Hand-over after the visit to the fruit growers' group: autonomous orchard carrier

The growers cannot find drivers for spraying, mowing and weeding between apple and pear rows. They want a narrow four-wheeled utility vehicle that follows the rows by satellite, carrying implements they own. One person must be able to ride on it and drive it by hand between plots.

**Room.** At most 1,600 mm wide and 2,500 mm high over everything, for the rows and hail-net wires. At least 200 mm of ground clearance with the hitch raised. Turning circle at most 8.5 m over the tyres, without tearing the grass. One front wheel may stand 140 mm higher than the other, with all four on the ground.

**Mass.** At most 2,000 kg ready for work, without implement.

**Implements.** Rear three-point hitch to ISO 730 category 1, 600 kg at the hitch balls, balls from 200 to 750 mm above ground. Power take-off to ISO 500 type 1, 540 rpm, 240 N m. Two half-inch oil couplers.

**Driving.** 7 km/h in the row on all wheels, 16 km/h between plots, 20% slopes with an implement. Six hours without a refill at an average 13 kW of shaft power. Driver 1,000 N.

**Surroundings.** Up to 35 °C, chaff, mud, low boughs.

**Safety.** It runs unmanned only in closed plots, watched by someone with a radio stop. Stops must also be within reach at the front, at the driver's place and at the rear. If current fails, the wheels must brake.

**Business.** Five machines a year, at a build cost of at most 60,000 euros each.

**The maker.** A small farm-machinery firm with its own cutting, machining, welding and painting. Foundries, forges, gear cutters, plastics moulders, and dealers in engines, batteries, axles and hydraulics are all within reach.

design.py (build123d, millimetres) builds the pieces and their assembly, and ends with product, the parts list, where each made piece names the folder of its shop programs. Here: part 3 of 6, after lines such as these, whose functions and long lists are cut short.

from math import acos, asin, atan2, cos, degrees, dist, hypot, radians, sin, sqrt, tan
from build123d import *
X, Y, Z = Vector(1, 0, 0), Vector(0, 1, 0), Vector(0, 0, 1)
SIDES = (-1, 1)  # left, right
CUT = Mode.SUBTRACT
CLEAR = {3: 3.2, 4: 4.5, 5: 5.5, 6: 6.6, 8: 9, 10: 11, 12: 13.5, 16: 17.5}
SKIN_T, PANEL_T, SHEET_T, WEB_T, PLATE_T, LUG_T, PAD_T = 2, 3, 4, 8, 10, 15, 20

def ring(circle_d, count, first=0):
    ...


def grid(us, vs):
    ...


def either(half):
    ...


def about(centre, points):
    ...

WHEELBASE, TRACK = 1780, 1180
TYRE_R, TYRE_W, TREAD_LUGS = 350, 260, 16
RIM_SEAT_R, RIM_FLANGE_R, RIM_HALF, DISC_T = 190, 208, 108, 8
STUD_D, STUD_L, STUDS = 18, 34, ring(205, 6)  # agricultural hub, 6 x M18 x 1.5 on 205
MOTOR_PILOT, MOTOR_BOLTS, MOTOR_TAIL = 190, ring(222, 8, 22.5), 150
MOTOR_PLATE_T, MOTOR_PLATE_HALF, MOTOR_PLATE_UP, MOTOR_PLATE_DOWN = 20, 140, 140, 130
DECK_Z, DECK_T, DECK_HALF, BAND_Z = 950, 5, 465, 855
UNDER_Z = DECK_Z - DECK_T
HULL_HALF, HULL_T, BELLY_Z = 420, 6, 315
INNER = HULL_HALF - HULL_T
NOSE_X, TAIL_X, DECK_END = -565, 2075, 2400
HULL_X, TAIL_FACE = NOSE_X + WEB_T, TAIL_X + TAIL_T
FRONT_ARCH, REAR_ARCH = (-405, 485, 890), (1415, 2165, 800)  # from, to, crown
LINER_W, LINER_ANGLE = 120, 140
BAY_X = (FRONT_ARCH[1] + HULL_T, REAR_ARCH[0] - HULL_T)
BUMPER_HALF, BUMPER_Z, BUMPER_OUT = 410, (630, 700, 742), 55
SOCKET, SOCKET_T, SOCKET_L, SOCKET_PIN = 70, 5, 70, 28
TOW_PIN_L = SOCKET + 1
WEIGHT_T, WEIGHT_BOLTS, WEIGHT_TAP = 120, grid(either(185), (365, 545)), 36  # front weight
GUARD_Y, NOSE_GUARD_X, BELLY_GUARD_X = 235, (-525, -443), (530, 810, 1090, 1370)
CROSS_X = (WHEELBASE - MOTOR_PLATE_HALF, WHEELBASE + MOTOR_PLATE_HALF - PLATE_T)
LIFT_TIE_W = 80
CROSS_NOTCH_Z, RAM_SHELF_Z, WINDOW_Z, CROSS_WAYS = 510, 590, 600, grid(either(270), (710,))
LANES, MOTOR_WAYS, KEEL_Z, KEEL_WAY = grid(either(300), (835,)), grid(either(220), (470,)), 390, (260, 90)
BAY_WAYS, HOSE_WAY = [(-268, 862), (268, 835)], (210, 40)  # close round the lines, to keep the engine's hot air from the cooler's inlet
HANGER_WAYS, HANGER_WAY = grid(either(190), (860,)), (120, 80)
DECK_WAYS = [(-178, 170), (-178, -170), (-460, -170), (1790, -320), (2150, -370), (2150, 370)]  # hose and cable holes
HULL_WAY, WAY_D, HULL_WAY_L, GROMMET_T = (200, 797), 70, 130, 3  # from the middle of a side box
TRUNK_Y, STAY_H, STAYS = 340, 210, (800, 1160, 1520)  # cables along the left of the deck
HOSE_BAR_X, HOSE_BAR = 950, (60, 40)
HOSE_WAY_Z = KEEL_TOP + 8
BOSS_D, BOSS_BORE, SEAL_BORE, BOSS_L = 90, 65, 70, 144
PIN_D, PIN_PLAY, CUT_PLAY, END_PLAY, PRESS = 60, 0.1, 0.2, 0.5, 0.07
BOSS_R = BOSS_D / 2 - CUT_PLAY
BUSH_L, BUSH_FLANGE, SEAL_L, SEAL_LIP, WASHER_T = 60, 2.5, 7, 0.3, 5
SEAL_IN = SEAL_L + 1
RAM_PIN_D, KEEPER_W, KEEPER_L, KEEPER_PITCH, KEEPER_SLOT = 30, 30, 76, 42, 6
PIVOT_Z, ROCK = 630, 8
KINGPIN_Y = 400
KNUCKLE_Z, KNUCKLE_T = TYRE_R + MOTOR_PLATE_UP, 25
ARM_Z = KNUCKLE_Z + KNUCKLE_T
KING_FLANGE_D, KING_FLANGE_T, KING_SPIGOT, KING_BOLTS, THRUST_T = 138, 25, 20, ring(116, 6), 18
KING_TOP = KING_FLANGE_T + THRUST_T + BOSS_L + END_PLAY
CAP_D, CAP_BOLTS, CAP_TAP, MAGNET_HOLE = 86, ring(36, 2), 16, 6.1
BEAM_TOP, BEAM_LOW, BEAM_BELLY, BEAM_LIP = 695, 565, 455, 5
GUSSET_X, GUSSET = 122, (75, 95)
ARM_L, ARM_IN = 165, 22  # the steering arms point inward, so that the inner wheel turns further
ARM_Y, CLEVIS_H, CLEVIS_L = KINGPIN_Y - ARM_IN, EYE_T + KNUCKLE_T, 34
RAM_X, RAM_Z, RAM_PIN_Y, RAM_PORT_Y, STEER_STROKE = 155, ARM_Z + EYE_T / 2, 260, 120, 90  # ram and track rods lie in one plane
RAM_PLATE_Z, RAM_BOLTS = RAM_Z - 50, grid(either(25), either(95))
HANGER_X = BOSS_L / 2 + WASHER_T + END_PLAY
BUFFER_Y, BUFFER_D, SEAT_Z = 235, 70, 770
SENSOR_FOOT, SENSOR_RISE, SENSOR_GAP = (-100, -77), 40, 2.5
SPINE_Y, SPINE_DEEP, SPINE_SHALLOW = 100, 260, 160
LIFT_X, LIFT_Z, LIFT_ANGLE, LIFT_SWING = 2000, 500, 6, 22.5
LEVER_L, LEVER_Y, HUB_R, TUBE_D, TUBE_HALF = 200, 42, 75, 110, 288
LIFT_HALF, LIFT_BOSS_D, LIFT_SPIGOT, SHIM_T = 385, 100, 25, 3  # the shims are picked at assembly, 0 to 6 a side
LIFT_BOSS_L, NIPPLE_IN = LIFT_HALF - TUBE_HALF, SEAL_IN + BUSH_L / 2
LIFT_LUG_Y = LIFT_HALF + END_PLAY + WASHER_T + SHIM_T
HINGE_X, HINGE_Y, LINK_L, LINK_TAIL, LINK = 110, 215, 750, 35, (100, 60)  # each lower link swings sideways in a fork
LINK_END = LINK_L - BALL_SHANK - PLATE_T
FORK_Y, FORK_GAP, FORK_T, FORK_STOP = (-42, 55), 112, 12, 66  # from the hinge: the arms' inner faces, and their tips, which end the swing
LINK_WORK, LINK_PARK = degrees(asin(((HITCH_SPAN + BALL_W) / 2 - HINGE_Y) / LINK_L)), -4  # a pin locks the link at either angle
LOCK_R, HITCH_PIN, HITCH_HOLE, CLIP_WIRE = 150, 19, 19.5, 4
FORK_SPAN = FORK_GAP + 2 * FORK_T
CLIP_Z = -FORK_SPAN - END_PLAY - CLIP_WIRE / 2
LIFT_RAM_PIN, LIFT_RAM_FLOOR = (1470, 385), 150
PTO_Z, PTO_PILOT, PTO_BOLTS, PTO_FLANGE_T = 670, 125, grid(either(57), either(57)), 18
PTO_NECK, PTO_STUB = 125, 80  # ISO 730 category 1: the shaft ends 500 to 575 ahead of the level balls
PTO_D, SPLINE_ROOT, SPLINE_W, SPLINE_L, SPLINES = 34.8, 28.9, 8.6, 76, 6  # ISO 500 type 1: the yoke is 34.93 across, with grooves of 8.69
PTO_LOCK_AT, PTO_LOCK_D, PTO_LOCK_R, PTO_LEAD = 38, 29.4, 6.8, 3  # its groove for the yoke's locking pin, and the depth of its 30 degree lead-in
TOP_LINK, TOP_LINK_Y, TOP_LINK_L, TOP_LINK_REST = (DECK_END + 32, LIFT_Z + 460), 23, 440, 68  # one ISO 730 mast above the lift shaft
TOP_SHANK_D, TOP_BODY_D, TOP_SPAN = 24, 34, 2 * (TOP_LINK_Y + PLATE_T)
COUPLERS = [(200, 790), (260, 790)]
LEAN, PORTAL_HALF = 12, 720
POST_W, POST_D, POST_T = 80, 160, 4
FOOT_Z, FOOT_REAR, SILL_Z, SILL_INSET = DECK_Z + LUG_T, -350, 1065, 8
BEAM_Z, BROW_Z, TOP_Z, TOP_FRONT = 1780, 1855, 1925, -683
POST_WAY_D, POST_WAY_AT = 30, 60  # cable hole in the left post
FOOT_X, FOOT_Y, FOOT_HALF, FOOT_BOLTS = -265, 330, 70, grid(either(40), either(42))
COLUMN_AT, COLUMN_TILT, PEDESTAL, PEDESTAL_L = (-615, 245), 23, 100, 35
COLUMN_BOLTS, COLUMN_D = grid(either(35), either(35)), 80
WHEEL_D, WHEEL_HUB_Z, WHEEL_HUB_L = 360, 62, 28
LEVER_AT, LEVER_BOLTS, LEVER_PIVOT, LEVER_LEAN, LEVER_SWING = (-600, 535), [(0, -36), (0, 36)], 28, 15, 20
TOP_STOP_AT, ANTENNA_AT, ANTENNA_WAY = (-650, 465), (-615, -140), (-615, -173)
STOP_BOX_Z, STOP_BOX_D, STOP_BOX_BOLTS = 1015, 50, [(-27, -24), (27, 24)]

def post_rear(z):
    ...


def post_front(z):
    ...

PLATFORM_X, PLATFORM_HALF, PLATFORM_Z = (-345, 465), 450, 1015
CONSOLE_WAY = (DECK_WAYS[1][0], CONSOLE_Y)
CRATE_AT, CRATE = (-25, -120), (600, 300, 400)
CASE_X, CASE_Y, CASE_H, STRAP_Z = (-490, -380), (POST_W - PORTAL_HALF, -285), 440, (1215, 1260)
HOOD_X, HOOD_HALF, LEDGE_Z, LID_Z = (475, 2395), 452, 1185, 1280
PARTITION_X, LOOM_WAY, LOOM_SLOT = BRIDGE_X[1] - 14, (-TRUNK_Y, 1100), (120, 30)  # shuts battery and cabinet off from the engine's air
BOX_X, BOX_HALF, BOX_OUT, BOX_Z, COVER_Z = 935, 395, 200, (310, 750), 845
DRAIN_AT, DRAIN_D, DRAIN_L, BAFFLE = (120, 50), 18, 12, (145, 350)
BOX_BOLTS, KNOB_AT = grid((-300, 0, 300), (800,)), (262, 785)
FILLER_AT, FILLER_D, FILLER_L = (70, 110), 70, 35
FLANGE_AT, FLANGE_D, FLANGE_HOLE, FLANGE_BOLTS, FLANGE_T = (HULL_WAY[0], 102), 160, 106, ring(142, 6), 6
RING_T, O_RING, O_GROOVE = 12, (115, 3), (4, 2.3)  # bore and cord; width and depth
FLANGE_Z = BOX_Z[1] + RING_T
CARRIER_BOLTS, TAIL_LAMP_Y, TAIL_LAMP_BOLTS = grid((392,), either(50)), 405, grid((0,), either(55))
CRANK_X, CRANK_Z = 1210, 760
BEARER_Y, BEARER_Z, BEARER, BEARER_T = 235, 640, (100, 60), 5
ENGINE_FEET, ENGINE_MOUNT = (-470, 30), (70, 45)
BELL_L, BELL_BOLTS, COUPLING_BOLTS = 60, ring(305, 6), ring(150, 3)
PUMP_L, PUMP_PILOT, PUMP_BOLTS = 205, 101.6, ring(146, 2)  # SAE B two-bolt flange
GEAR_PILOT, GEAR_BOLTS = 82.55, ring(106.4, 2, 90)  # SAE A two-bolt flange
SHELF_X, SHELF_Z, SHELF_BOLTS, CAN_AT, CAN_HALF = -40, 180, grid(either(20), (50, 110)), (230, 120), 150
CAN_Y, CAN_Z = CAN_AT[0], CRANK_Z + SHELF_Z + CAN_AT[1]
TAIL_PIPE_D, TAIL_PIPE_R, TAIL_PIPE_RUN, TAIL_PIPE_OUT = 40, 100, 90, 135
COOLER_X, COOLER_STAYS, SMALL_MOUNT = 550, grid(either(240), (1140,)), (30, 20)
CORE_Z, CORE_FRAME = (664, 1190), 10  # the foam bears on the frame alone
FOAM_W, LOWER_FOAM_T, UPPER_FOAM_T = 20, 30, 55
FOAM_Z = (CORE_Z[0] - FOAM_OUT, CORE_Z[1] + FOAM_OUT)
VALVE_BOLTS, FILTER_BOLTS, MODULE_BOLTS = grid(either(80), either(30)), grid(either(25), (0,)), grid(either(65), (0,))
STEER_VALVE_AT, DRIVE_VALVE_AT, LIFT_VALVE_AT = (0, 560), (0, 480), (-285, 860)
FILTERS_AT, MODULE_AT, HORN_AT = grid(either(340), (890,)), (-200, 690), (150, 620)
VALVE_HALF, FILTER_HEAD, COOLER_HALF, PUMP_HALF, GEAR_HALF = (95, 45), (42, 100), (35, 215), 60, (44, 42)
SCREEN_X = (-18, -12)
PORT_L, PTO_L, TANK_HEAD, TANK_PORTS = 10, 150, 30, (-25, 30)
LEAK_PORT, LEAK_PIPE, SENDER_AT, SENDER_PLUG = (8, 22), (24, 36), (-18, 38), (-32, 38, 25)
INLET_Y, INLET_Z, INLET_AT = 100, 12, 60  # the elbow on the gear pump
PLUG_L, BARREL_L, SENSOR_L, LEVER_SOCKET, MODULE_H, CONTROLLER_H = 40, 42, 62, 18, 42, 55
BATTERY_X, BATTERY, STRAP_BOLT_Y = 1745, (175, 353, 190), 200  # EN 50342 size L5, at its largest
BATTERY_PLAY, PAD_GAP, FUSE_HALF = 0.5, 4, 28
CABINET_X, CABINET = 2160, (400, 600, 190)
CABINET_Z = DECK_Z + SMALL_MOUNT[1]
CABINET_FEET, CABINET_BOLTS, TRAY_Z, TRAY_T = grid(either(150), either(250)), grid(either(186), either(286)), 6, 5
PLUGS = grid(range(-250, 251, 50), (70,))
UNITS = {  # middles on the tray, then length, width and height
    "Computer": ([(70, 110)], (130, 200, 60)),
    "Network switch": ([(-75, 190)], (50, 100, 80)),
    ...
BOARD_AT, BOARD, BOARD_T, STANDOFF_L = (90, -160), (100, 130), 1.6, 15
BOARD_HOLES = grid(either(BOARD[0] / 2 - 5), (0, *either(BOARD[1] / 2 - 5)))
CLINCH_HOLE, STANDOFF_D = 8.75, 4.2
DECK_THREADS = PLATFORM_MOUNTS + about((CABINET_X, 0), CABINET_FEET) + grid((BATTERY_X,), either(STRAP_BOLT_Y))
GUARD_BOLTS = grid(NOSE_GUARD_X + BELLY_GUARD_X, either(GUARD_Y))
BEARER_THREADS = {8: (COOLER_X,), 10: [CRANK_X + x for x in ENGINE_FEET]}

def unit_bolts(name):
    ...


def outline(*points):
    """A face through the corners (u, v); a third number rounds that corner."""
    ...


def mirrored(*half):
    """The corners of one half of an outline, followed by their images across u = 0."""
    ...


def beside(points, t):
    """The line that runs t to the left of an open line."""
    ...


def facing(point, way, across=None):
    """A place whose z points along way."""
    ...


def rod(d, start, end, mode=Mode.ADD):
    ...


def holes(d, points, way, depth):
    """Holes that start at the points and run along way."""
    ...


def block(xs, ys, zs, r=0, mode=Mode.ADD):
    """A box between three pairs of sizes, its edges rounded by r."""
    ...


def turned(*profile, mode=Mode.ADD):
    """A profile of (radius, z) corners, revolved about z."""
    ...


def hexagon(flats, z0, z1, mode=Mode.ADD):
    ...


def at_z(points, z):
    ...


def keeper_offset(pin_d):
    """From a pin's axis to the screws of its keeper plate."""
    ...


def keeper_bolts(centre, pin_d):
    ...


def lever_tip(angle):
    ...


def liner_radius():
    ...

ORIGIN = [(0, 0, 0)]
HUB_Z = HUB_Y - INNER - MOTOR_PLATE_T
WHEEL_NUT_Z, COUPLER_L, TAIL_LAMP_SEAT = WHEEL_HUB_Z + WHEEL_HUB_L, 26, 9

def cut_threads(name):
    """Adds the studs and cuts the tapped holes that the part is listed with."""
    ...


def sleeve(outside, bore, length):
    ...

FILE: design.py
def make_take_off_shaft():  # ISO 500 type 1: 35 mm, six splines
    r, end = PTO_D / 2, PTO_NECK + PTO_STUB
    with BuildPart() as part:
        turned((0, -19.9), (r, -19.9), (r, end - PTO_LEAD / tan(radians(30))), (r - PTO_LEAD, end), (0, end))
        with BuildSketch(Plane.XY.offset(end)):
            Circle(r + 1)
            Circle(SPLINE_ROOT / 2, mode=CUT)
            with PolarLocations(r, SPLINES):
                Rectangle(SPLINE_W, SPLINE_W, mode=CUT)
        extrude(amount=-SPLINE_L, mode=CUT)
        with Locations((0, 0, end - PTO_LOCK_AT)):
            Torus(PTO_LOCK_D / 2 + PTO_LOCK_R, PTO_LOCK_R, mode=CUT)
    return part.part


def make_oil_coupler():
    with BuildPart() as part:
        hexagon(27, 0, 14)
        rod(36, (0, 0, 14), (0, 0, 65))
        cut_threads("Oil coupler")
        rod(20.5, (0, 0, 40), (0, 0, 65), CUT)  # ISO 7241-A half inch
    return part.part


def make_engine():  # origin on the crankshaft, at the flywheel housing's face
    foot, (front, rear) = BEARER_Z + ENGINE_MOUNT[1] - CRANK_Z, ENGINE_FEET
    fan = facing((-595, 0, 185), X, Y)
    with BuildPart() as part:
        block((-520, -70), either(115), (-110, 230), 12)  # block
        block((-500, -100), either(100), (-200, -90), 20)  # sump
        block((-515, -85), either(100), (220, 320), 8)  # head
        block((-500, -100), either(65), (300, 385), 22)  # rocker cover
        rod(45, (-420, 0, 380), (-420, 0, 408))  # oil filler
        block((-555, -510), either(105), (-90, 240), 15)  # gear case
        rod(330, (-80, 0, 0), (0, 0, 0))  # flywheel housing
        block((-80, 0), either(150), (40, SHELF_Z))
        rod(280, (-20, 0, 0), (0, 0, 0), CUT)
        rod(120, (-580, 0, 0), (-550, 0, 0))  # pulleys
        rod(95, (-606, 0, 185), (-550, 0, 185))
        rod(115, (-545, 168, 160), (-430, 168, 160))  # alternator
        rod(60, (-580, 168, 160), (-540, 168, 160))
        rod(90, (-290, 150, 30), (-70, 150, 30))  # starter
        rod(50, (-230, 165, 90), (-120, 165, 90))
        block((-480, -260), (90, 155), (245, 295), 15)  # exhaust manifold
        block((-480, -220), (-150, -90), (250, 305), 15)  # intake manifold
        block((-490, -300), (-175, -100), (70, 200), 10)  # injection pump, with speed actuator and fuel solenoid
        rod(80, (-200, -110, 40), (-200, -205, 40))  # oil filter
        rod(56, (-400, -110, 30), (-400, -165, 30))  # lift pump, with its hand primer
        block((-555, -515), (-200, -100), (195, 225), 4)  # fuel filter, with its water bowl
        rod(76, (-535, -160, 200), (-535, -160, 90))
        rod(60, (-535, -160, 90), (-535, -160, 50))
        block((-190, -140), (-140, -110), (130, 170), 4)  # plug of the senders for oil pressure, coolant temperature and speed
        block((front - 35, front + 35), either(BEARER_Y + 35), (foot, foot + 12))
        for side in SIDES:  # the rear feet reach back beside the bell housing
            block((-75, -25), (side * 140, side * 190), (foot, foot + 70))
            block((-75, rear + 35), (side * 175, side * 190), (foot, foot + 50))
            block((-75, rear + 35), (side * 175, side * (BEARER_Y + 35)), (foot, foot + 12))
        holes(CLEAR[10], at_z(grid(ENGINE_FEET, either(BEARER_Y)), foot), Z, 12)
        cut_threads("Engine")
        with Locations(*(fan * Rot(0, 0, 60 * k + 30) * Pos(100, 0) * Rot(22, 0, 0) for k in range(6))):
            Box(136, 56, 3)
    return part.part


def make_coupling():
    with BuildPart() as part:
        turned((11, 0), (90, 0), (90, 8), (45, 8), (40, 55), (11, 55))
        holes(CLEAR[8], at_z(COUPLING_BOLTS, 0), Z, 8)
    return part.part


def make_bell_housing():
    with BuildPart() as part:
        turned((120, 0), (165, 0), (165, 12), (130, 12), (92, BELL_L), (PUMP_PILOT / 2, BELL_L), (PUMP_PILOT / 2, BELL_L - 20), (88, BELL_L - 20))
        holes(CLEAR[10], at_z(BELL_BOLTS, 0), Z, 12)
        cut_threads("Bell housing")
    return part.part


def make_drive_pump():
    with BuildPart() as part:
        extrude(outline((90, -18, 12), (90, 18, 12), (0, 66, 55), (-90, 18, 12), (-90, -18, 12), (0, -66, 55)), LUG_T)
        rod(PUMP_PILOT - 0.05, (0, 0, -9), (0, 0, 0))
        rod(21.95, (0, 0, -60), (0, 0, 0))  # 13-tooth spline
        rod(105, (0, 0, 0), (0, 0, 45))
        block(either(PUMP_HALF), either(95), (35, PUMP_L), 14)
        block(either(40), (80, 135), (60, 170), 6)  # electric swash control
        rod(GEAR_PILOT, (0, 0, PUMP_L - 7), (0, 0, PUMP_L), CUT)
        holes(CLEAR[12], at_z(PUMP_BOLTS, 0), Z, LUG_T)
        cut_threads("Drive pump")
    return part.part


def make_gear_pump():
    with BuildPart() as part:
        extrude(outline((14, -66, 10), (52, 0, 40), (14, 66, 10), (-14, 66, 10), (-52, 0, 40), (-14, -66, 10)), 12)
        rod(GEAR_PILOT - 0.05, (0, 0, -6), (0, 0, 0))
        for start, end in ((6, 82), (76, 145)):
            block(*map(either, GEAR_HALF), (start, end), 8)
        block((0, INLET_Y + 25), (INLET_Z - 25, INLET_Z + 25), (INLET_AT - 30, INLET_AT + 25), 10)  # elbow on the common inlet
        holes(CLEAR[10], at_z(GEAR_BOLTS, 0), Z, 12)
    return part.part


def canister(d):
    """A drum along x, on a ribbed box foot that stands on the engine's shelf."""
    y, z = CAN_AT
    block(either(29), (35, 150), (0, 6))
    extrude(Plane.YZ * outline((125, 0), (150, 0), (y, z - d / 2 + 5), (y, z), (y - d / 2 + 5, z), (125, z - 30)), 29, both=True)
    extrude(Plane.YZ * outline((35, 6), (125, 6), (125, z - 30)), 4, both=True)
    rod(d, (-CAN_HALF, y, z), (CAN_HALF, y, z))
    holes(CLEAR[8], at_z(SHELF_BOLTS, 0), Z, 6)


def make_silencer():
    with BuildPart() as part:
        canister(140)
        rod(TAIL_PIPE_D - 2 * SKIN_T - 0.4, (0, *CAN_AT), (CAN_HALF + 30, *CAN_AT))
    return part.part


def make_air_cleaner():
    with BuildPart() as part:
        canister(130)
        rod(140, (-CAN_HALF - 10, *CAN_AT), (-CAN_HALF + 50, *CAN_AT))
        rod(54, (-CAN_HALF - 30, *CAN_AT), (0, *CAN_AT))  # inlet
    return part.part


def make_cooler():  # water and oil side by side, behind a chaff screen that pulls up out of the frame once the front lid is off
    foot = BEARER_Z + SMALL_MOUNT[1]
    top = CORE_Z[1] - foot
    with BuildPart() as part:
        block(either(20), either(BEARER_Y + 25), (0, 8))
        block(*map(either, COOLER_HALF), [z - foot for z in CORE_Z], 4)
        rod(384, (30, 0, 285), (65, 0, 285))  # fan ring, 15 clear of the blades
        rod(370, (35, 0, 285), (65, 0, 285), CUT)
        rod(45, (12, 130, 525), (12, 130, 555))
        for y, z in COOLER_STAYS:
            block((HOOD_X[0] - COOLER_X, 15), (y - 15, y + 15), (z - foot - 15, z - foot + 15))
            block(either(15), (0, y), (z - foot - 15, z - foot + 15))
        block(SCREEN_X, either(COOLER_HALF[1] - FOAM_W), (top, top + 6))  # the screen's head rail and handle
        block(SCREEN_X, either(60), (top, top + 45))
        block(SCREEN_X, either(48), (top + 6, top + 33), mode=CUT)
        holes(CLEAR[8], at_z(grid((0,), either(BEARER_Y)), 0), Z, 8)
        cut_threads("Cooler")
    return part.part


def valve_block(name, coils):
    with BuildPart() as part:
        block(*map(either, VALVE_HALF), (0, 70), 3)
        for u in coils:
            rod(36, (u, 0, 60), (u, 0, 125))
        cut_threads(name)
    return part.part


def make_steering_valve():
    return valve_block("Steering valve", (-55, 0, 55))


def make_drive_valve():
    return valve_block("Drive valve", (-30, 30))


def make_implement_valve():
    return valve_block("Implement valve", (-66, -22, 22, 66))


def make_valve_controller():
    with BuildPart() as part:
        block(*map(either, VALVE_HALF), (0, 40), 6)
        block(either(45), either(18), (30, CONTROLLER_H), 3)
        cut_threads("Valve controller")
    return part.part


def make_oil_filter():
    with BuildPart() as part:
        block(either(FILTER_HEAD[0]), either(25), (0, FILTER_HEAD[1]), 5)
        rod(92, (0, -20, 54), (0, -190, 54))
        cut_threads("Oil filter")
    return part.part


MODULE_PORTS = grid((60, 30, 0, -30, -60), either(13))


def make_front_module():
    with BuildPart() as part:
        block(either(78), either(28), (0, 26), 4)
        for u, v in MODULE_PORTS:
            rod(15, (u, v, 20), (u, v, MODULE_H))
        cut_threads("Front module")
    return part.part


def make_horn():
    with BuildPart() as part:
        turned((0, 0), (38, 0), (38, 22), (48, 26), (48, 36), (20, 45), (0, 45))
        block((30, 55), either(10), (4, 20))  # plug
        cut_threads("Horn")
    return part.part


BATTERY_POSTS = grid((-55,), either(135))


def make_battery():
    width, length, height = BATTERY
    with BuildPart() as part:
        block(either(width / 2), either(length / 2), (0, height), 4)
        for x, y in BATTERY_POSTS:
            block((x - 40, x + 28), (y - 45, y + 45), (height - 20, height), mode=CUT)
            rod(18, (x, y, height - 20), (x, y, height - 2))
    return part.part


def make_battery_fuse():  # origin on top of the positive post
    with BuildPart() as part:
        rod(32, (0, 0, -16), (0, 0, 4))
        block(either(FUSE_HALF), either(35), (4, 34), 4)
        rod(18, (0, 0, -16), (0, 0, 0), CUT)
    return part.part


def make_battery_pad():  # drawn before the strap squeezes it
    with BuildPart() as part:
        block(either(20), either(150), (-PAD_GAP - 1, 0))
    return part.part


def make_cabinet():
    length, width, height = CABINET
    with BuildPart() as part:
        block(either(length / 2), either(width / 2), (0, height))
        block((6 - length / 2, length / 2 - SKIN_T), either(width / 2 - SKIN_T), (SKIN_T, height), mode=CUT)
        for x, y in CABINET_BOLTS:
            block((x - 13, x + 13), (y - 13, y + 13), (height - 20, height))
        for x, y in CABINET_FEET:
            rod(26, (x, y, 0), (x, y, TRAY_Z))
        holes(CLEAR[8], at_z(CABINET_FEET, 0), Z, TRAY_Z)
        cut_threads("Cabinet")
    return part.part


def make_cabinet_lid():
    with BuildPart() as part:
        block(either(CABINET[0] / 2), either(CABINET[1] / 2), (0, 6))
        holes(CLEAR[6], at_z(CABINET_BOLTS, 0), Z, 6)
    return part.part


def make_cabinet_plug():
    with BuildPart() as part:
        hexagon(32, 0, 6)
        rod(30, (0, 0, 6), (0, 0, PLUG_L))
        cut_threads("Cabinet plug")
    return part.part


def flanged_unit(name, fins=0):
    length, width, height = UNITS[name][1]
    with BuildPart() as part:
        block(either(length / 2), either(width / 2), (0, height))
        block(either(min(length / 2, 25)), either(width / 2 + 15), (0, 3))
        for k in range(fins):
            u = (k + 1) * length / (fins + 1) - length / 2
            block((u - 3, u + 3), either(width / 2), (height - 10, height), mode=CUT)
        holes(CLEAR[5], at_z(unit_bolts(name), 0), Z, 3)
    return part.part


def make_computer():
    return flanged_unit("Computer", 10)


def make_network_switch():
    return flanged_unit("Network switch")


def make_converter():
    return flanged_unit("Converter", 5)


def make_fuse_box():
    return flanged_unit("Fuse box")


def make_safety_relay():
    return flanged_unit("Safety relay")


def make_contactor():
    return flanged_unit("Contactor")


def make_inertial_unit():
    return flanged_unit("Inertial unit")

def make_radio_receiver():
    return flanged_unit("Radio receiver")


def lamp_shell(grow, depth):
    with BuildPart() as part:
        with BuildSketch():
            SlotOverall(215 + grow, 170 + grow)
        extrude(amount=depth)
        fillet(part.edges().group_by(Axis.Z)[0], 30)
        fillet(part.edges().group_by(Axis.Z)[-1], 12)
    return part.part


AMBER = ((45, 120), either(62), (45, 120))


def make_headlamp():
    shell = lamp_shell(0, 100)
    with BuildPart() as part:
        add(shell)
        block(*AMBER, mode=CUT)
        cut_threads("Headlamp")
    return part.part


def make_headlamp_lens():
    with BuildPart() as part:
        turned((0, 0), (66, 0), (66, 5), (36, 15, 90), (0, 15))
    return part.part


def make_indicator_lens():
    shell = lamp_shell(2, 106)
    with BuildPart() as part:
        add(shell)
        block(*AMBER, mode=Mode.INTERSECT)
    return part.part


def make_tail_lamp():
    with BuildPart() as part:
        block(either(30), either(70), (0, 36), 6)
        holes(CLEAR[6], at_z(TAIL_LAMP_BOLTS, 0), Z, 36)
        holes(14, at_z(TAIL_LAMP_BOLTS, TAIL_LAMP_SEAT), Z, 36)
    return part.part


def make_stop_box():
    with BuildPart() as part:
        extrude(outline(*mirrored((36, -34, 6), (36, 34, 6))), STOP_BOX_D)
        holes(CLEAR[4], at_z(STOP_BOX_BOLTS, 0), Z, STOP_BOX_D)
        holes(10, at_z(STOP_BOX_BOLTS, 6), Z, STOP_BOX_D)
        cut_threads("Stop box")
    return part.part


def panel_fitting(name, head, handle=None):
    """A head of (radius, z) corners on the threaded barrel and contact block of a 22 mm panel fitting."""
    with BuildPart() as part:
        turned((0, -BARREL_L), (10, -BARREL_L), (10, 0), *head)
        if handle:
            block(*handle, 1.5)
        cut_threads(name)
    return part.part


def make_stop_button():
    return panel_fitting("Stop button", [(15, 0), (15, 16), (10, 16), (10, 24), (20, 24), (20, 42, 10), (0, 42)])


def make_key_switch():
    return panel_fitting("Key switch", [(15, 0), (15, 12), (0, 12)], (either(12), either(2), (8, 38)))


def make_mode_switch():
    return panel_fitting("Mode switch", [(15, 0), (15, 12), (0, 12)], (either(14), either(4), (8, 26)))


def make_reset_button():
    return panel_fitting("Reset button", [(15, 0), (15, 10), (11, 10), (11, 14), (0, 14)])


def make_battery_isolator():
    return panel_fitting("Battery isolator", [(16, 0), (16, 8), (0, 8)], (either(15), either(4), (4, 20)))


def make_radio_antenna():
    return panel_fitting("Radio antenna", [(20, 0), (17, 36, 10), (0, 36)])


def make_panel_nut():
    with BuildPart() as part:
        hexagon(27, 0, 7)
        cut_threads("Panel nut")
    return part.part


def make_satellite_antenna():
    with BuildPart() as part:
        turned((0, 0), (45, 0), (60, 16), (128, 22), (128, 36, 6), (90, 68, 70), (0, 74))
        cut_threads("Satellite antenna")
    return part.part


def make_antenna_bolt():
    with BuildPart() as part:
        hexagon(24, 0, 10)
        cut_threads("Antenna bolt")
    return part.part


def make_steering_unit():
    with BuildPart() as part:
        extrude(outline(*mirrored((PEDESTAL / 2, -PEDESTAL / 2, 8), (PEDESTAL / 2, PEDESTAL / 2, 8))), PLATE_T)
        rod(COLUMN_D, (0, 0, -110), (0, 0, 0))
        rod(46, (0, 0, 0), (0, 0, WHEEL_HUB_Z - 3))
        rod(28.1, (0, 0, -20), (0, 0, WHEEL_HUB_Z), CUT)
        holes(CLEAR[8], at_z(COLUMN_BOLTS, 0), Z, PLATE_T)
    return part.part


def wheel_seat(play, z0, z1, mode=Mode.ADD):
    """The seat of the steering wheel, with the flat that drives it."""
    r, flat = 11 - play, 9 - play
    half = sqrt(r * r - flat * flat)
    face = Face(Wire([Edge.make_line((flat, -half), (flat, half)), Edge.make_three_point_arc((flat, half), (-r, 0), (flat, -half))]))
    extrude(Plane.XY.offset(z0) * face, z1 - z0, dir=Z, mode=mode)


def make_steering_shaft():
    with BuildPart() as part:
        rod(28, (0, 0, -19.9), (0, 0, WHEEL_HUB_Z))
        wheel_seat(0.02, WHEEL_HUB_Z, WHEEL_NUT_Z - 1)
        cut_threads("Steering shaft")
    return part.part


def make_steering_wheel():
    grip, dish = 13, 38
    r = WHEEL_D / 2 - grip
    with BuildPart() as part:
        turned((0, 0), (26, 0), (36, WHEEL_HUB_L, 4), (0, WHEEL_HUB_L))
        turned(*((r + u, dish + v, grip - 1) for u, v in ring(2 * sqrt(2) * grip, 4, 45)))
        for (u, v), (a, b) in zip(ring(2 * r, 3, 60), ring(36, 3, 60)):
            rod(16, (a, b, 14), (u, v, dish))
        rod(12, (-r, 0, dish), (-r, 0, dish + 45))  # spinner knob
        with Locations((-r, 0, dish + 55)):
            Sphere(21)
        wheel_seat(0, 0, WHEEL_HUB_L, CUT)
    return part.part


def make_lever_base():
    lean, top = radians(LEVER_SWING), 52
    gate = [(6 / cos(lean), LEVER_PIVOT), (6 / cos(lean) + (top - LEVER_PIVOT) * tan(lean), top)]
    with BuildPart() as part:
        block(either(25), either(46), (0, 5))
        block(either(25), either(24), (0, top), 4)
        rod(14, (0, 0, 0), (0, 0, -LEVER_SOCKET))
        extrude(Plane.XZ * outline(*mirrored(*gate)), 6.2, both=True, mode=CUT)
        rod(30.1, (0, -15.1, LEVER_PIVOT), (0, 15.1, LEVER_PIVOT), CUT)
        holes(CLEAR[6], at_z(LEVER_BOLTS, 0), Z, 5)
    return part.part


def make_travel_lever():
    with BuildPart() as part:
        rod(30, (0, -15, 0), (0, 15, 0))
        block(either(6), either(6), (0, 70))
        turned((0, 60), (12, 60), (18, 110, 60), (22, 160, 14), (0, 160))
        block((-27, 0), either(6), (85, 145), 3)  # hold-to-run trigger
    return part.part


def make_filler_neck():
    return sleeve(FILLER_D, FILLER_D - 2 * PANEL_T, FILLER_L)


def make_filler_cap():
    with BuildPart() as part:
        turned((0, 0), (FILLER_D / 2, 0), (FILLER_D / 2, -14), (42, -14), (42, 12, 5), (0, 12))
    return part.part


def tank_flange(*bores, leak=0):
    """A lid with an O-ring groove, a sender, a suction and a shorter return pipe of those bores, and perhaps a third for leak oil."""
    port, pilot, groove, (width, depth) = HULL_WAY[1] - FLANGE_Z, FLANGE_HOLE / 2 - 0.5, O_RING[0] / 2, O_GROOVE
    with BuildPart() as part:
        turned((0, -5), (pilot - 1, -5), (pilot, -4), (pilot, 0), (groove, 0), (groove, depth), (groove + width, depth), (groove + width, 0),
               (FLANGE_D / 2, 0), (FLANGE_D / 2, FLANGE_T), (0, FLANGE_T))
        rod(10, (*SENDER_AT, -400), (*SENDER_AT, 0))
        block((SENDER_PLUG[0], SENDER_AT[0] + 10), (SENDER_AT[1] - 10, SENDER_AT[1] + 10), (FLANGE_T, port))
        for u, bore, length in zip(TANK_PORTS, bores, (410, 280)):
            half = bore / 2 + 5
            rod(bore + 4, (u, 0, -length), (u, 0, 0))
            block((u - half, u + half), (-TANK_HEAD, half), (FLANGE_T, port + half))
            rod(bore, (u, 0, -length), (u, 0, port + bore / 2 + 1), CUT)
            rod(bore - 1, (u, 0, port), (u, -TANK_HEAD, port), CUT)
        if leak:
            (u, v), mouth, high = LEAK_PIPE, LEAK_PORT[0], port + LEAK_PORT[1]
            rod(leak + 4, (u, v, -280), (u, v, 0))
            block((mouth - 8, u + 10), (v - 10, v + 10), (FLANGE_T, high + 10))
            block((mouth - 8, mouth + 8), (-TANK_HEAD, v), (high - 8, high + 10))
            rod(leak, (u, v, -280), (u, v, high + 6), CUT)
            rod(leak - 1, (u, v, high), (mouth - 5, v, high), CUT)
            rod(leak - 2, (mouth, v, high), (mouth, -TANK_HEAD, high), CUT)
        holes(CLEAR[6], at_z(FLANGE_BOLTS, 0), Z, FLANGE_T)
    return part.part


def make_fuel_flange():
    return tank_flange(8, 8)


def make_oil_flange():  # 92 l/min: 1.4 m/s in, 3.1 m/s back
    return tank_flange(38, 25, leak=12)


def make_drain_boss():
    return sleeve(32, DRAIN_D, DRAIN_L)


def make_drain_plug():
    with BuildPart() as part:
        rod(26, (0, 0, 0), (0, 0, 3))
        hexagon(17, 3, 11)
        cut_threads("Drain plug")
    return part.part


def make_tank_seal():
    with BuildPart() as part:
        Torus(sum(O_RING) / 2, O_RING[1] / 2)
    return part.part


def make_cover_knob():
    with BuildPart() as part:
        turned((0, 0), (11, 0), (11, 14), (29, 18), (29, 32, 5), (0, 32))
        holes(22, at_z(ring(70, 5), 10), Z, 25)
        cut_threads("Cover knob")
    return part.part


def make_crate():
    length, depth, height = CRATE
    with BuildPart() as part:
        block(either(length / 2 - 14), (-depth, 0), (14, height - 14))
        for y0, y1 in ((-depth, 18 - depth), (90 - depth, 96 - depth), (-20, 0)):  # rim and ribs
            block(either(length / 2), (y0, y1), (0, height))
        block(either(length / 2 - 18), (-depth, -4), (18, height - 18), mode=CUT)
        with BuildSketch(Plane.YZ):
            with Locations((55 - depth, height / 2)):
                SlotOverall(125, 36, rotation=90)
        extrude(amount=length, both=True, mode=CUT)
    return part.part


def make_test_case():
    width = CASE_Y[1] - CASE_Y[0]
    with BuildPart() as part:
        block((0, CASE_X[1] - CASE_X[0]), (0, width), (0, CASE_H), 5)
        rod(26, (20, width - 22, CASE_H - 5), (20, width - 22, CASE_H + 40))  # aerial
        rod(50, (5, width / 2, 270), (-16, width / 2, 270))  # socket
    return part.part


def strap_run(z):
    """Round the test case and the left post, at that height."""
    return [(CASE_X[0], CASE_Y[1]), (post_front(z), CASE_Y[0]), (post_front(z), -PORTAL_HALF),
            (post_rear(z), -PORTAL_HALF), (CASE_X[1], CASE_Y[0]), (CASE_X[1], CASE_Y[1])]


def make_strap():
    def band(t):
        runs = [beside([run[-1], *run, run[0]], -t)[1:-1] for run in map(strap_run, STRAP_Z)]
        return [Plane.XY.offset(z) * outline(*run) for z, run in zip(STRAP_Z, runs)]

    with BuildPart() as part:
        loft(band(2), ruled=True)
        block((-537, -535), (-500, -460), (FOOT_Z, STRAP_Z[0] + 20))  # the loose tail
        loft(band(0), ruled=True, mode=CUT)
    return part.part


SCREW_HEADS = {"ISO4762": {3: 5.5, 4: 7, 5: 8.5, 6: 10, 8: 13, 12: 18}, "ISO4017": {10: (16, 6.4), 16: (24, 10)}, "ISO7380": {6: (10.5, 3.3), 8: (14, 4.4)}}
KEYS = {3: 2.5, 4: 3, 5: 4, 6: 5, 8: 6, 12: 10}


def make_screw(standard, d, length):
    head = SCREW_HEADS[standard][d]
    with BuildPart() as part:
        turned((0, -length), (d / 2 - 0.5, -length), (d / 2, 0.5 - length), (d / 2, 0), (0, 0))
        if standard == "ISO4762":
            rod(head, (0, 0, 0), (0, 0, d))
            hexagon(KEYS[d], d / 2, d, CUT)
        elif standard == "ISO4017":
            hexagon(head[0], 0, head[1])
        else:
            turned((0, 0), (head[0] / 2, 0), (head[0] / 2, head[1] / 4), (head[0] / 3.3, head[1]), (0, head[1]))
            hexagon(KEYS[d] - 1, head[1] / 3, head[1], CUT)
    return part.part


def nut(d, flats, height, collar=None):
    """A hexagon on z = 0; collar: diameter and top of a round part above it."""
    with BuildPart() as part:
        hexagon(flats, 0, height)
        if collar:
            rod(collar[0], (0, 0, height / 2), (0, 0, collar[1]))
        holes(d, ORIGIN, Z, 2 * height)
    return part.part


def make_lock_nut():
    return nut(16, 24, 14.8, (22, 19.6))


def make_weld_nut():
    return nut(16, 24, 13)


def make_sensor_nut():
    return nut(12, 18, 6)


def make_coupler_nut():
    return nut(20, 30, 10)


def make_washer():
    return sleeve(30, 17, 3)


def make_clinch_nut():
    with BuildPart() as part:
        turned((3, -0.9), (CLINCH_HOLE / 2, -0.9), (CLINCH_HOLE / 2, 0), (5.5, 0), (5.5, 4), (3, 4))
    return part.part


def make_standoff():
    return sleeve(STANDOFF_D, 3, STANDOFF_L)


# ---------------------------------------------------------------- where each copy stands

AT = {}  # the places of each piece's copies
FIXINGS = {}  # the small parts of each fastening
FLIP = Rot(180, 0, 0)


def place(name, *places):
    first = len(AT.setdefault(name, []))
    AT[name] += places
    return [f"{name}-{first + k + 1}" for k in range(len(places))]


def fasten(fastening, name, frame, points, z, from_below=False):
    """Screws or nuts that bear on the plane z of the frame."""
    FIXINGS.setdefault(fastening, []).extend(place(name, *(frame * Pos(u, v, z) * (FLIP if from_below else Pos()) for u, v in points)))


def where(copy):
    name, _, number = copy.rpartition("-")
    return AT[name][int(number) - 1]


def every(*names):
    return [f"{name}-{k + 1}" for name in names for k in range(len(AT[name]))]


def some(name, *numbers):
    return [f"{name}-{k}" for k in numbers]


def copies(name, shape):
    return [spot * shape for spot in AT[name]]


def half_turn(side):
    return Rot(0, 0, 90 - 90 * side)


def on_wall(x, spot, toward):
    """On a cross wall, standing out along toward, with its own y up."""
    return facing((x, *spot), X * toward, Y * toward)


def on_wheel(x, side, y):
    return facing((x, side * y, TYRE_R), Y * side, -X * side)


HOME = Pos()
CORNERS = grid((0, WHEELBASE), SIDES)
HANDS = dict(zip(SIDES, ("left", "right")))

# Hull
place("Deck", Pos(0, 0, DECK_Z))
place("Left side plate", HOME)
place("Right side plate", HOME)
place("Nose plate", Pos(NOSE_X, 0, 0))
place("Bumper", Pos(NOSE_X, 0, BUMPER_Z[0]))
place("Front weight", on_wall(NOSE_X, (0, 0), -1))
fasten("front weight", "Bolt M16x40", where("Front weight-1"), WEIGHT_BOLTS, -WEB_T, True)
place("Bumper end", *(Pos(NOSE_X, s * (BUMPER_HALF + SHEET_T / 2), BUMPER_Z[0]) for s in SIDES))
place("Tow socket", facing((NOSE_X, 0, BUMPER_Z[0]), -X, Y + Z))
place("Weld nut", where("Tow socket-1") * facing((0, -SOCKET / 2, SOCKET_PIN), -Y, X))
fasten("tow bar", "Tow pin", where("Weld nut-1"), [(0, 0)], -TOW_PIN_L, True)
place("Arch liner", *(Pos((FRONT_ARCH[0] + FRONT_ARCH[1]) / 2, s * (INNER - LINER_W / 2), FRONT_ARCH[2] - liner_radius()) for s in SIDES))
place("Nose bulkhead", Pos(FRONT_ARCH[0] - HULL_T, 0, 0))
place("Front bulkhead", Pos(FRONT_ARCH[1], 0, 0))
place("Rear bulkhead", Pos(BAY_X[1], 0, 0))
place("Cross plate", *(Pos(x, 0, 0) for x in CROSS_X))
place("Tail plate", Pos(TAIL_X, 0, 0))
place("Hanger", Pos(-HANGER_X - LUG_T, 0, 0), Pos(HANGER_X, 0, 0))
place("Spine web", *(Pos(HANGER_X + LUG_T, s * SPINE_Y, UNDER_Z) for s in SIDES))
place("Hanger tie", *(Pos(-HANGER_X, s * SPINE_Y, UNDER_Z) for s in SIDES))
place("Nose web", *(Pos(-HANGER_X - LUG_T, s * SPINE_Y, UNDER_Z) * half_turn(-1) for s in SIDES))
place("Buffer seat", *(Pos(0, s * BUFFER_Y, SEAT_Z) for s in SIDES))
place("Buffer", *AT["Buffer seat"])
place("Portal pad", *(Pos(FOOT_X, s * FOOT_Y, UNDER_Z - PAD_T / 2) * (HOME if s > 0 else FLIP) for s in SIDES))
place("Engine bearer", *(Pos(BAY_X[0], s * BEARER_Y, BEARER_Z) for s in SIDES))
place("Hose bar", facing((HOSE_BAR_X, -GUARD_Y - 25, BELLY_Z + HULL_T + HOSE_BAR[1]), Z, Y))
place("Cable stay", *(Pos(x, -TRUNK_Y - 5, DECK_Z) * half_turn(-1) for x in STAYS))
place("Ram shelf", Pos(0, 0, RAM_SHELF_Z))
place("Lift tie", *(Pos(0, s * (INNER - LIFT_TIE_W / 2), RAM_SHELF_Z) for s in SIDES))
place("Ram lug", *(Pos(0, s * (LEVER_Y + LUG_T / 2), 0) for s in SIDES))
place("Lift lug", *(Pos(0, s * (LIFT_LUG_Y + LUG_T / 2), 0) for s in SIDES))
place("Top link lug", *(Pos(0, s * (TOP_LINK_Y + PLATE_T / 2), 0) for s in SIDES))
place("Tail web", *(lug * Pos(TAIL_X, 0, UNDER_Z) * half_turn(-1) for lug in AT["Top link lug"]))
place("Take-off shield", Pos(TAIL_FACE, 0, PTO_Z))
place("Grommet", *(Pos(*spot, DECK_Z) for spot in DECK_WAYS), Pos(*CONSOLE_WAY, PLATFORM_Z), on_wall(PARTITION_X, (-CAN_Y, CAN_Z), -1))
*DECK_GROMMETS, PLATFORM_GROMMET, INTAKE_GROMMET = every("Grommet")
BAY_RUBBER = [*place("Grommet", *(on_wall(FRONT_ARCH[1], spot, -1) for spot in BAY_WAYS)), *place("Hose edging", on_wall(FRONT_ARCH[1], (0, HOSE_WAY_Z), -1))]
place("Tank edging", *(facing((BOX_X + s * HULL_WAY[0], s * INNER, HULL_WAY[1]), -Y * s, X) for s in SIDES))
place("Hanger edging", *(on_wall(s * (HANGER_X + LUG_T), spot, s) for s in SIDES for spot in HANGER_WAYS))
place("Keel edging", on_wall(FRONT_ARCH[0], (0, KEEL_Z), 1))
place("Window edging", *(on_wall(REAR_ARCH[0], spot, 1) for spot in MOTOR_WAYS), *(on_wall(x, spot, -1) for x, spot in zip(CROSS_X, CROSS_WAYS)),
      *(on_wall(FRONT_ARCH[0], spot, 1) for spot in LANES))
place("Nose guard", Pos(0, 0, BELLY_Z))
place("Belly guard", Pos(0, 0, BELLY_Z))
fasten("guards", "Cap screw M8x20", HOME, GUARD_BOLTS, BELLY_Z - SHEET_T, True)
fasten("deck threads", "Thread plate M8", HOME, DECK_THREADS, UNDER_Z, True)
for side, hand in HANDS.items():
    fasten(f"{hand} flank threads", "Thread plate M8", HOME, [p for p in GUARD_BOLTS if p[1] * side > 0], BELLY_Z + HULL_T)
    fasten(f"{hand} flank threads", "Thread plate M10", facing((BOX_X, side * INNER, 0), Y * side, -X * side), BOX_BOLTS, 0, True)
    for d, xs in BEARER_THREADS.items():
        fasten(f"{hand} bearer threads", f"Thread plate M{d}", HOME, grid(xs, (side * BEARER_Y,)), BEARER_Z - BEARER_T, True)

# Wheels: front left, front right, rear left, rear right
for k, (x, side) in enumerate(CORNERS, 1):
    motor = on_wheel(x, side, INNER + MOTOR_PLATE_T)
    place("Motor plate", on_wheel(x, side, INNER))
    place("Wheel motor", motor)
    place("Wheel hub", motor)
    place("Rim", on_wheel(x, side, TRACK / 2))
    place("Tyre", on_wheel(x, -1, -side * TRACK / 2))
    fasten(f"motor {k}", "Cap screw M12x35", motor, MOTOR_BOLTS, -MOTOR_PLATE_T, True)
    fasten(f"wheel {k}", "Wheel nut", motor, STUDS, HUB_Z + DISC_T)

# Bosses: left and right kingpin, axle, left and right of the lift
LIFT = Pos(LIFT_X, 0, LIFT_Z) * Rot(0, -LIFT_ANGLE, 0)
BOSSES = place("Pivot boss", *(facing((0, s * KINGPIN_Y, PIVOT_Z), Z, Y * s - X * 2.5) for s in SIDES), facing((0, 0, PIVOT_Z), -X, Z))
BOSSES += place("Lift boss", *(LIFT * facing((0, s * LIFT_HALF, 0), Y * s, X) for s in SIDES))
for k, boss in enumerate(map(where, BOSSES), 1):
    ends = [boss * turn * Pos(0, 0, BOSS_L / 2) for turn in (HOME, FLIP)] if k <= 3 else [boss]
    FIXINGS[f"boss {k}"] = [
        *place("Bush", *(end * Pos(0, 0, -SEAL_IN - BUSH_L) for end in ends)),
        *place("Lip seal", *(end * Pos(0, 0, -SEAL_IN) for end in ends)),
        *place("Grease nipple", boss * facing((BOSS_R, 0, 0) if k <= 3 else (LIFT_BOSS_D / 2, 0, -NIPPLE_IN), X, Y)),
    ]
place("Thrust washer", *(facing((s * (HANGER_X - WASHER_T), 0, PIVOT_Z), X * s) for s in SIDES),
      *(facing((LIFT_X, s * (LIFT_HALF + END_PLAY), LIFT_Z), Y * s) for s in SIDES))
place("Shim pack", *(facing((LIFT_X, s * (LIFT_LUG_Y - SHIM_T), LIFT_Z), Y * s) for s in SIDES))


def keep(fastening, name, frame, pin_d):
    """A pin with its keeper plate and screws; the frame lies on the lug's face."""
    place(name, frame)
    place("Keeper plate", frame * Pos(0, keeper_offset(pin_d), 0))
    fasten(fastening, "Bolt M10x20", frame, keeper_bolts((0, 0), pin_d), WEB_T)


keep("axle pin", "Axle pin", on_wall(-HANGER_X - LUG_T, (0, PIVOT_Z), -1), PIN_D)
keep("lift shaft", "Lift shaft", facing((LIFT_X, -LIFT_LUG_Y - LUG_T, LIFT_Z), -Y, X), PIN_D)
keep("ram foot", "Ram pin", facing((LIFT_RAM_PIN[0], -LEVER_Y - LUG_T, LIFT_RAM_PIN[1]), -Y, X), RAM_PIN_D)
keep("ram eye", "Ram pin", LIFT * facing((0, -LEVER_Y - LUG_T, -LEVER_L), -Y, X), RAM_PIN_D)

# Front axle
RAM = Pos(RAM_X, 0, RAM_Z)
place("Axle web", *(Pos(s * (BOSS_D + WEB_T) / 2, 0, PIVOT_Z) for s in SIDES))
place("Axle top", Pos(0, 0, BEAM_TOP))
place("Axle belly", Pos(0, 0, PIVOT_Z))
place("Ram plate", Pos(RAM_X, 0, RAM_PLATE_Z))
place("Gusset", *(facing((BOSS_D / 2 + WEB_T, s * 50, RAM_PLATE_Z), Y, X) for s in SIDES))
place("Steering ram", RAM)
place("Steering rod", RAM)
fasten("steering ram", "Cap screw M12x35", Pos(RAM_X, 0, RAM_PLATE_Z), RAM_BOLTS, -LUG_T, True)
for side, hand in HANDS.items():
    king, arm, eye = Pos(0, side * KINGPIN_Y, ARM_Z), Vector(ARM_L, side * ARM_Y, ARM_Z), Vector(RAM_X, side * RAM_PIN_Y, ARM_Z)
    bracket = Pos(0, side * KINGPIN_Y, BEAM_TOP) * half_turn(side)
    place("Knuckle top", king * Pos(0, 0, -KNUCKLE_T / 2) * (HOME if side > 0 else FLIP))
    place("Gusset", *(facing((x, side * INNER, KNUCKLE_Z), -X * side, -Y * side) for x in either(GUSSET_X + LUG_T / 2)))
    place("Kingpin", king)
    place("Thrust ring", king * Pos(0, 0, KING_FLANGE_T), king * Pos(0, 0, KING_FLANGE_T + THRUST_T / 2))
    place("Kingpin cap", king * Pos(0, 0, KING_TOP))
    place("Magnet", king * Pos(0, 0, KING_TOP + WEB_T - 3))
    place("Sensor bracket", bracket)
    place("Angle sensor", king * Pos(0, 0, KING_TOP + WEB_T + SENSOR_GAP))
    place("Sensor nut", bracket * Pos(0, 0, SENSOR_RISE), bracket * Pos(0, 0, SENSOR_RISE - SHEET_T) * FLIP)
    place("Track rod", facing(eye, Z, arm - eye))
    for pin in (Pos(eye + Z * (KNUCKLE_T / 2)), Pos(arm)):
        place("Shoulder screw", pin)
        fasten("track rod washers", "Washer", pin, [(0, 0)], -KNUCKLE_T, True)
        fasten("track rods", "Lock nut", pin, [(0, 0)], -KNUCKLE_T - 3, True)
    fasten(f"{hand} kingpin", "Cap screw M12x45", king, KING_BOLTS, KING_FLANGE_T)
    fasten(f"{hand} cap", "Cap screw M8x20", king, CAP_BOLTS, KING_TOP + WEB_T)
    fasten("sensor brackets", "Cap screw M8x16", bracket, grid((0,), SENSOR_FOOT), SHEET_T)

# Rear lift and take-off
RAM_FOOT, RAM_EYE = (Vector(x, 0, z) for x, z in (LIFT_RAM_PIN, lever_tip(LIFT_ANGLE)))
RAM_WAY = (RAM_EYE - RAM_FOOT).normalized()
PTO = on_wall(TAIL_FACE, (0, PTO_Z), 1)
place("Torque tube", LIFT * facing((0, 0, 0), Y))
place("Lift lever", *(LIFT * Pos(0, s * (LEVER_Y + LUG_T / 2), 0) for s in SIDES))
for side, hand in HANDS.items():
    hinge = LIFT * Pos(HINGE_X, side * HINGE_Y, 0)
    handed, swung = HOME if side > 0 else FLIP, hinge * Rot(0, 0, side * LINK_PARK)
    place("Lift arm", *(LIFT * Pos(0, side * (HINGE_Y + y + s * PLATE_T / 2), 0) for s, y in zip(SIDES, FORK_Y)))
    place("Fork plate", *(hinge * Pos(0, 0, z) * handed for z in either((FORK_GAP + FORK_T) / 2)))
    keep(f"{hand} link", "Link pin", hinge * facing((0, 0, FORK_SPAN / 2), Z, Y), RAM_PIN_D)
    place("Lower link", swung * facing((0, 0, 0), X, Z))
    place("Link sleeve", swung * Pos(0, 0, END_PLAY - FORK_GAP / 2))
    place("Link cap", swung * facing((LINK_END, 0, 0), X, Z))
    place("Ball end", swung * Pos(LINK_L, 0, 0) * handed)
    place("Lock pin", swung * Pos(LOCK_R, 0, FORK_SPAN / 2))
    place("Spring clip", AT["Lock pin"][-1] * Pos(0, 0, CLIP_Z))
place("Top link", Pos(TOP_LINK[0], 0, TOP_LINK[1]) * Rot(0, TOP_LINK_REST, 0))
place("Top link rest", *AT["Top link"])
place("Top link pin", facing((TOP_LINK[0], -TOP_SPAN / 2, TOP_LINK[1]), -Y, Z))
fasten("top link washer", "Washer", where("Top link pin-1"), [(0, 0)], -TOP_SPAN, True)
fasten("top link", "Lock nut", where("Top link pin-1"), [(0, 0)], -TOP_SPAN - 3, True)
place("Lift ram", facing(RAM_FOOT, RAM_WAY.cross(Y), RAM_WAY))
place("Lift rod", facing(RAM_EYE, RAM_WAY.cross(Y), RAM_WAY))
place("Take-off motor", PTO)
place("Take-off shaft", PTO)
place("Oil coupler", *(on_wall(TAIL_FACE, spot, 1) for spot in COUPLERS))
fasten("couplers", "Coupler nut", on_wall(TAIL_X, (0, 0), 1), COUPLERS, 0, True)
fasten("take-off", "Cap screw M12x30", PTO, PTO_BOLTS, PTO_FLANGE_T)

# Power pack
ENGINE, BELL = Pos(CRANK_X, 0, CRANK_Z), on_wall(CRANK_X, (0, CRANK_Z), 1)
SHELF, COOLER = ENGINE * Pos(SHELF_X, 0, SHELF_Z), Pos(COOLER_X, 0, BEARER_Z + SMALL_MOUNT[1])
place("Engine", ENGINE)
place("Engine mount", *(Pos(CRANK_X + x, y, BEARER_Z) for x, y in grid(ENGINE_FEET, either(BEARER_Y))))
place("Coupling", BELL * Pos(0, 0, -20))
place("Bell housing", BELL)
place("Drive pump", BELL * Pos(0, 0, BELL_L))
place("Gear pump", BELL * Pos(0, 0, BELL_L + PUMP_L))
place("Silencer", SHELF)
place("Tail pipe", SHELF * Pos(CAN_HALF, *CAN_AT) * Rot(90, 0, 0))
place("Air cleaner", SHELF * half_turn(-1))
place("Small mount", *(Pos(COOLER_X, y, BEARER_Z) for y in either(BEARER_Y)), *(Pos(CABINET_X + x, y, DECK_Z) for x, y in CABINET_FEET))
place("Cooler", COOLER)
place("Lower air seal", on_wall(BAY_X[0], (0, FOAM_Z[0]), 1))
place("Upper air seal", facing((HOOD_X[0], 0, FOAM_Z[1]), X, -Y))
fasten("engine", "Bolt M10x25", Pos(CRANK_X, 0, BEARER_Z + ENGINE_MOUNT[1]), grid(ENGINE_FEET, either(BEARER_Y)), 12)
fasten("coupling", "Cap screw M8x20", where("Coupling-1"), COUPLING_BOLTS, 8)
fasten("bell housing", "Bolt M10x25", BELL, BELL_BOLTS, 12)
fasten("drive pump", "Cap screw M12x30", where("Drive pump-1"), PUMP_BOLTS, LUG_T)
fasten("gear pump", "Bolt M10x25", where("Gear pump-1"), GEAR_BOLTS, 12)
fasten("cooler", "Cap screw M8x16", COOLER, grid((0,), either(BEARER_Y)), 8)
for name in ("Silencer-1", "Air cleaner-1"):
    fasten("canisters", "Cap screw M8x16", where(name), SHELF_BOLTS, 6)

# Valves, filters and modules on the cross walls
for name, x, spot, wall, screw, bolts in [
    ("Steering valve", FRONT_ARCH[1], STEER_VALVE_AT, HULL_T, "Cap screw M8x16", VALVE_BOLTS),
    ("Drive valve", BAY_X[1], DRIVE_VALVE_AT, HULL_T, "Cap screw M8x16", VALVE_BOLTS),
    ("Implement valve", CROSS_X[0], LIFT_VALVE_AT, PLATE_T, "Cap screw M8x20", VALVE_BOLTS),
    ("Valve controller", CROSS_X[1], LIFT_VALVE_AT, PLATE_T, "Cap screw M8x20", VALVE_BOLTS),
    ("Front module", FRONT_ARCH[0] - HULL_T, MODULE_AT, HULL_T, "Button screw M6x20", MODULE_BOLTS),
    ("Horn", FRONT_ARCH[0] - HULL_T, HORN_AT, HULL_T, "Cap screw M8x16", FILTER_BOLTS),
    *(("Oil filter", BAY_X[1], spot, HULL_T, "Cap screw M8x16", FILTER_BOLTS) for spot in FILTERS_AT),
]:
    place(name, on_wall(x, spot, -1))
    fasten(name, screw, AT[name][-1], bolts, -wall, True)

# Battery and cabinet
CABINET_AT = Pos(CABINET_X, 0, CABINET_Z)
TRAY = CABINET_AT * Pos(0, 0, TRAY_Z)
place("Battery tray", Pos(BATTERY_X, 0, DECK_Z))

place("Battery", Pos(BATTERY_X, 0, DECK_Z + PANEL_T))
place("Battery strap", *AT["Battery"])
place("Battery pad", where("Battery-1") * Pos(0, 0, BATTERY[2] + PAD_GAP))
place("Battery fuse", where("Battery-1") * Pos(*BATTERY_POSTS[1], BATTERY[2] - 2))
place("Cabinet", CABINET_AT)
place("Cabinet lid", CABINET_AT * Pos(0, 0, CABINET[2]))
place("Cabinet plug", *(CABINET_AT * on_wall(-CABINET[0] / 2, spot, -1) for spot in PLUGS))
place("Cabinet tray", TRAY)
place("Standoff", *(TRAY * Pos(*spot) for spot in about(BOARD_AT, BOARD_HOLES)))
place("Interface board", TRAY * Pos(*BOARD_AT, STANDOFF_L))
fasten("battery", "Cap screw M8x20", where("Battery-1"), grid((0,), either(STRAP_BOLT_Y)), PANEL_T)
fasten("cabinet", "Cap screw M8x20", TRAY, CABINET_FEET, TRAY_T)
fasten("cabinet lid", "Button screw M6x16", where("Cabinet lid-1"), CABINET_BOLTS, 6)
fasten("board", "Cap screw M3x8", where("Interface board-1"), BOARD_HOLES, BOARD_T)
for name, (spots, _) in UNITS.items():
    for unit in place(name, *(TRAY * Pos(*spot, TRAY_T) for spot in spots)):
        fasten("units", "Cap screw M5x8", where(unit), unit_bolts(name), 3)


def panel(name, frame, wall):
    """A 22 mm fitting in a sheet, with its nut behind."""
    fasten(place(name, frame)[0], "Panel nut", frame, [(0, 0)], -wall, True)


# Portal
COLUMN = Pos(*COLUMN_AT, TOP_Z) * Rot(0, COLUMN_TILT, 0)
HELM = COLUMN * Pos(0, 0, PEDESTAL_L + WEB_T)
for side, name in zip(SIDES, ("Left post", "Right post")):
    place(name, Pos((post_rear(FOOT_Z) + post_front(FOOT_Z)) / 2, side * (PORTAL_HALF - POST_W / 2), FOOT_Z) * Rot(0, -LEAN, 0))
place("Post grommet", where("Left post-1") * facing((0, POST_W / 2, POST_WAY_AT), Y))
place("Portal sill", HOME)
place("Portal beam", HOME)
place("Beam end", *(Pos(0, s * (PORTAL_HALF - PANEL_T / 2), 0) for s in SIDES))
place("Portal foot", *(Pos(FOOT_X, s * FOOT_Y, DECK_Z) for s in SIDES))
place("Pedestal", COLUMN)
place("Pedestal top", HELM)
place("Steering unit", HELM)
place("Steering shaft", HELM)
place("Steering wheel", HELM * Pos(0, 0, WHEEL_HUB_Z))
place("Lever base", Pos(*LEVER_AT, TOP_Z))
place("Travel lever", Pos(*LEVER_AT, TOP_Z + LEVER_PIVOT) * Rot(0, -LEVER_LEAN, 0))
place("Satellite antenna", Pos(*ANTENNA_AT, TOP_Z))
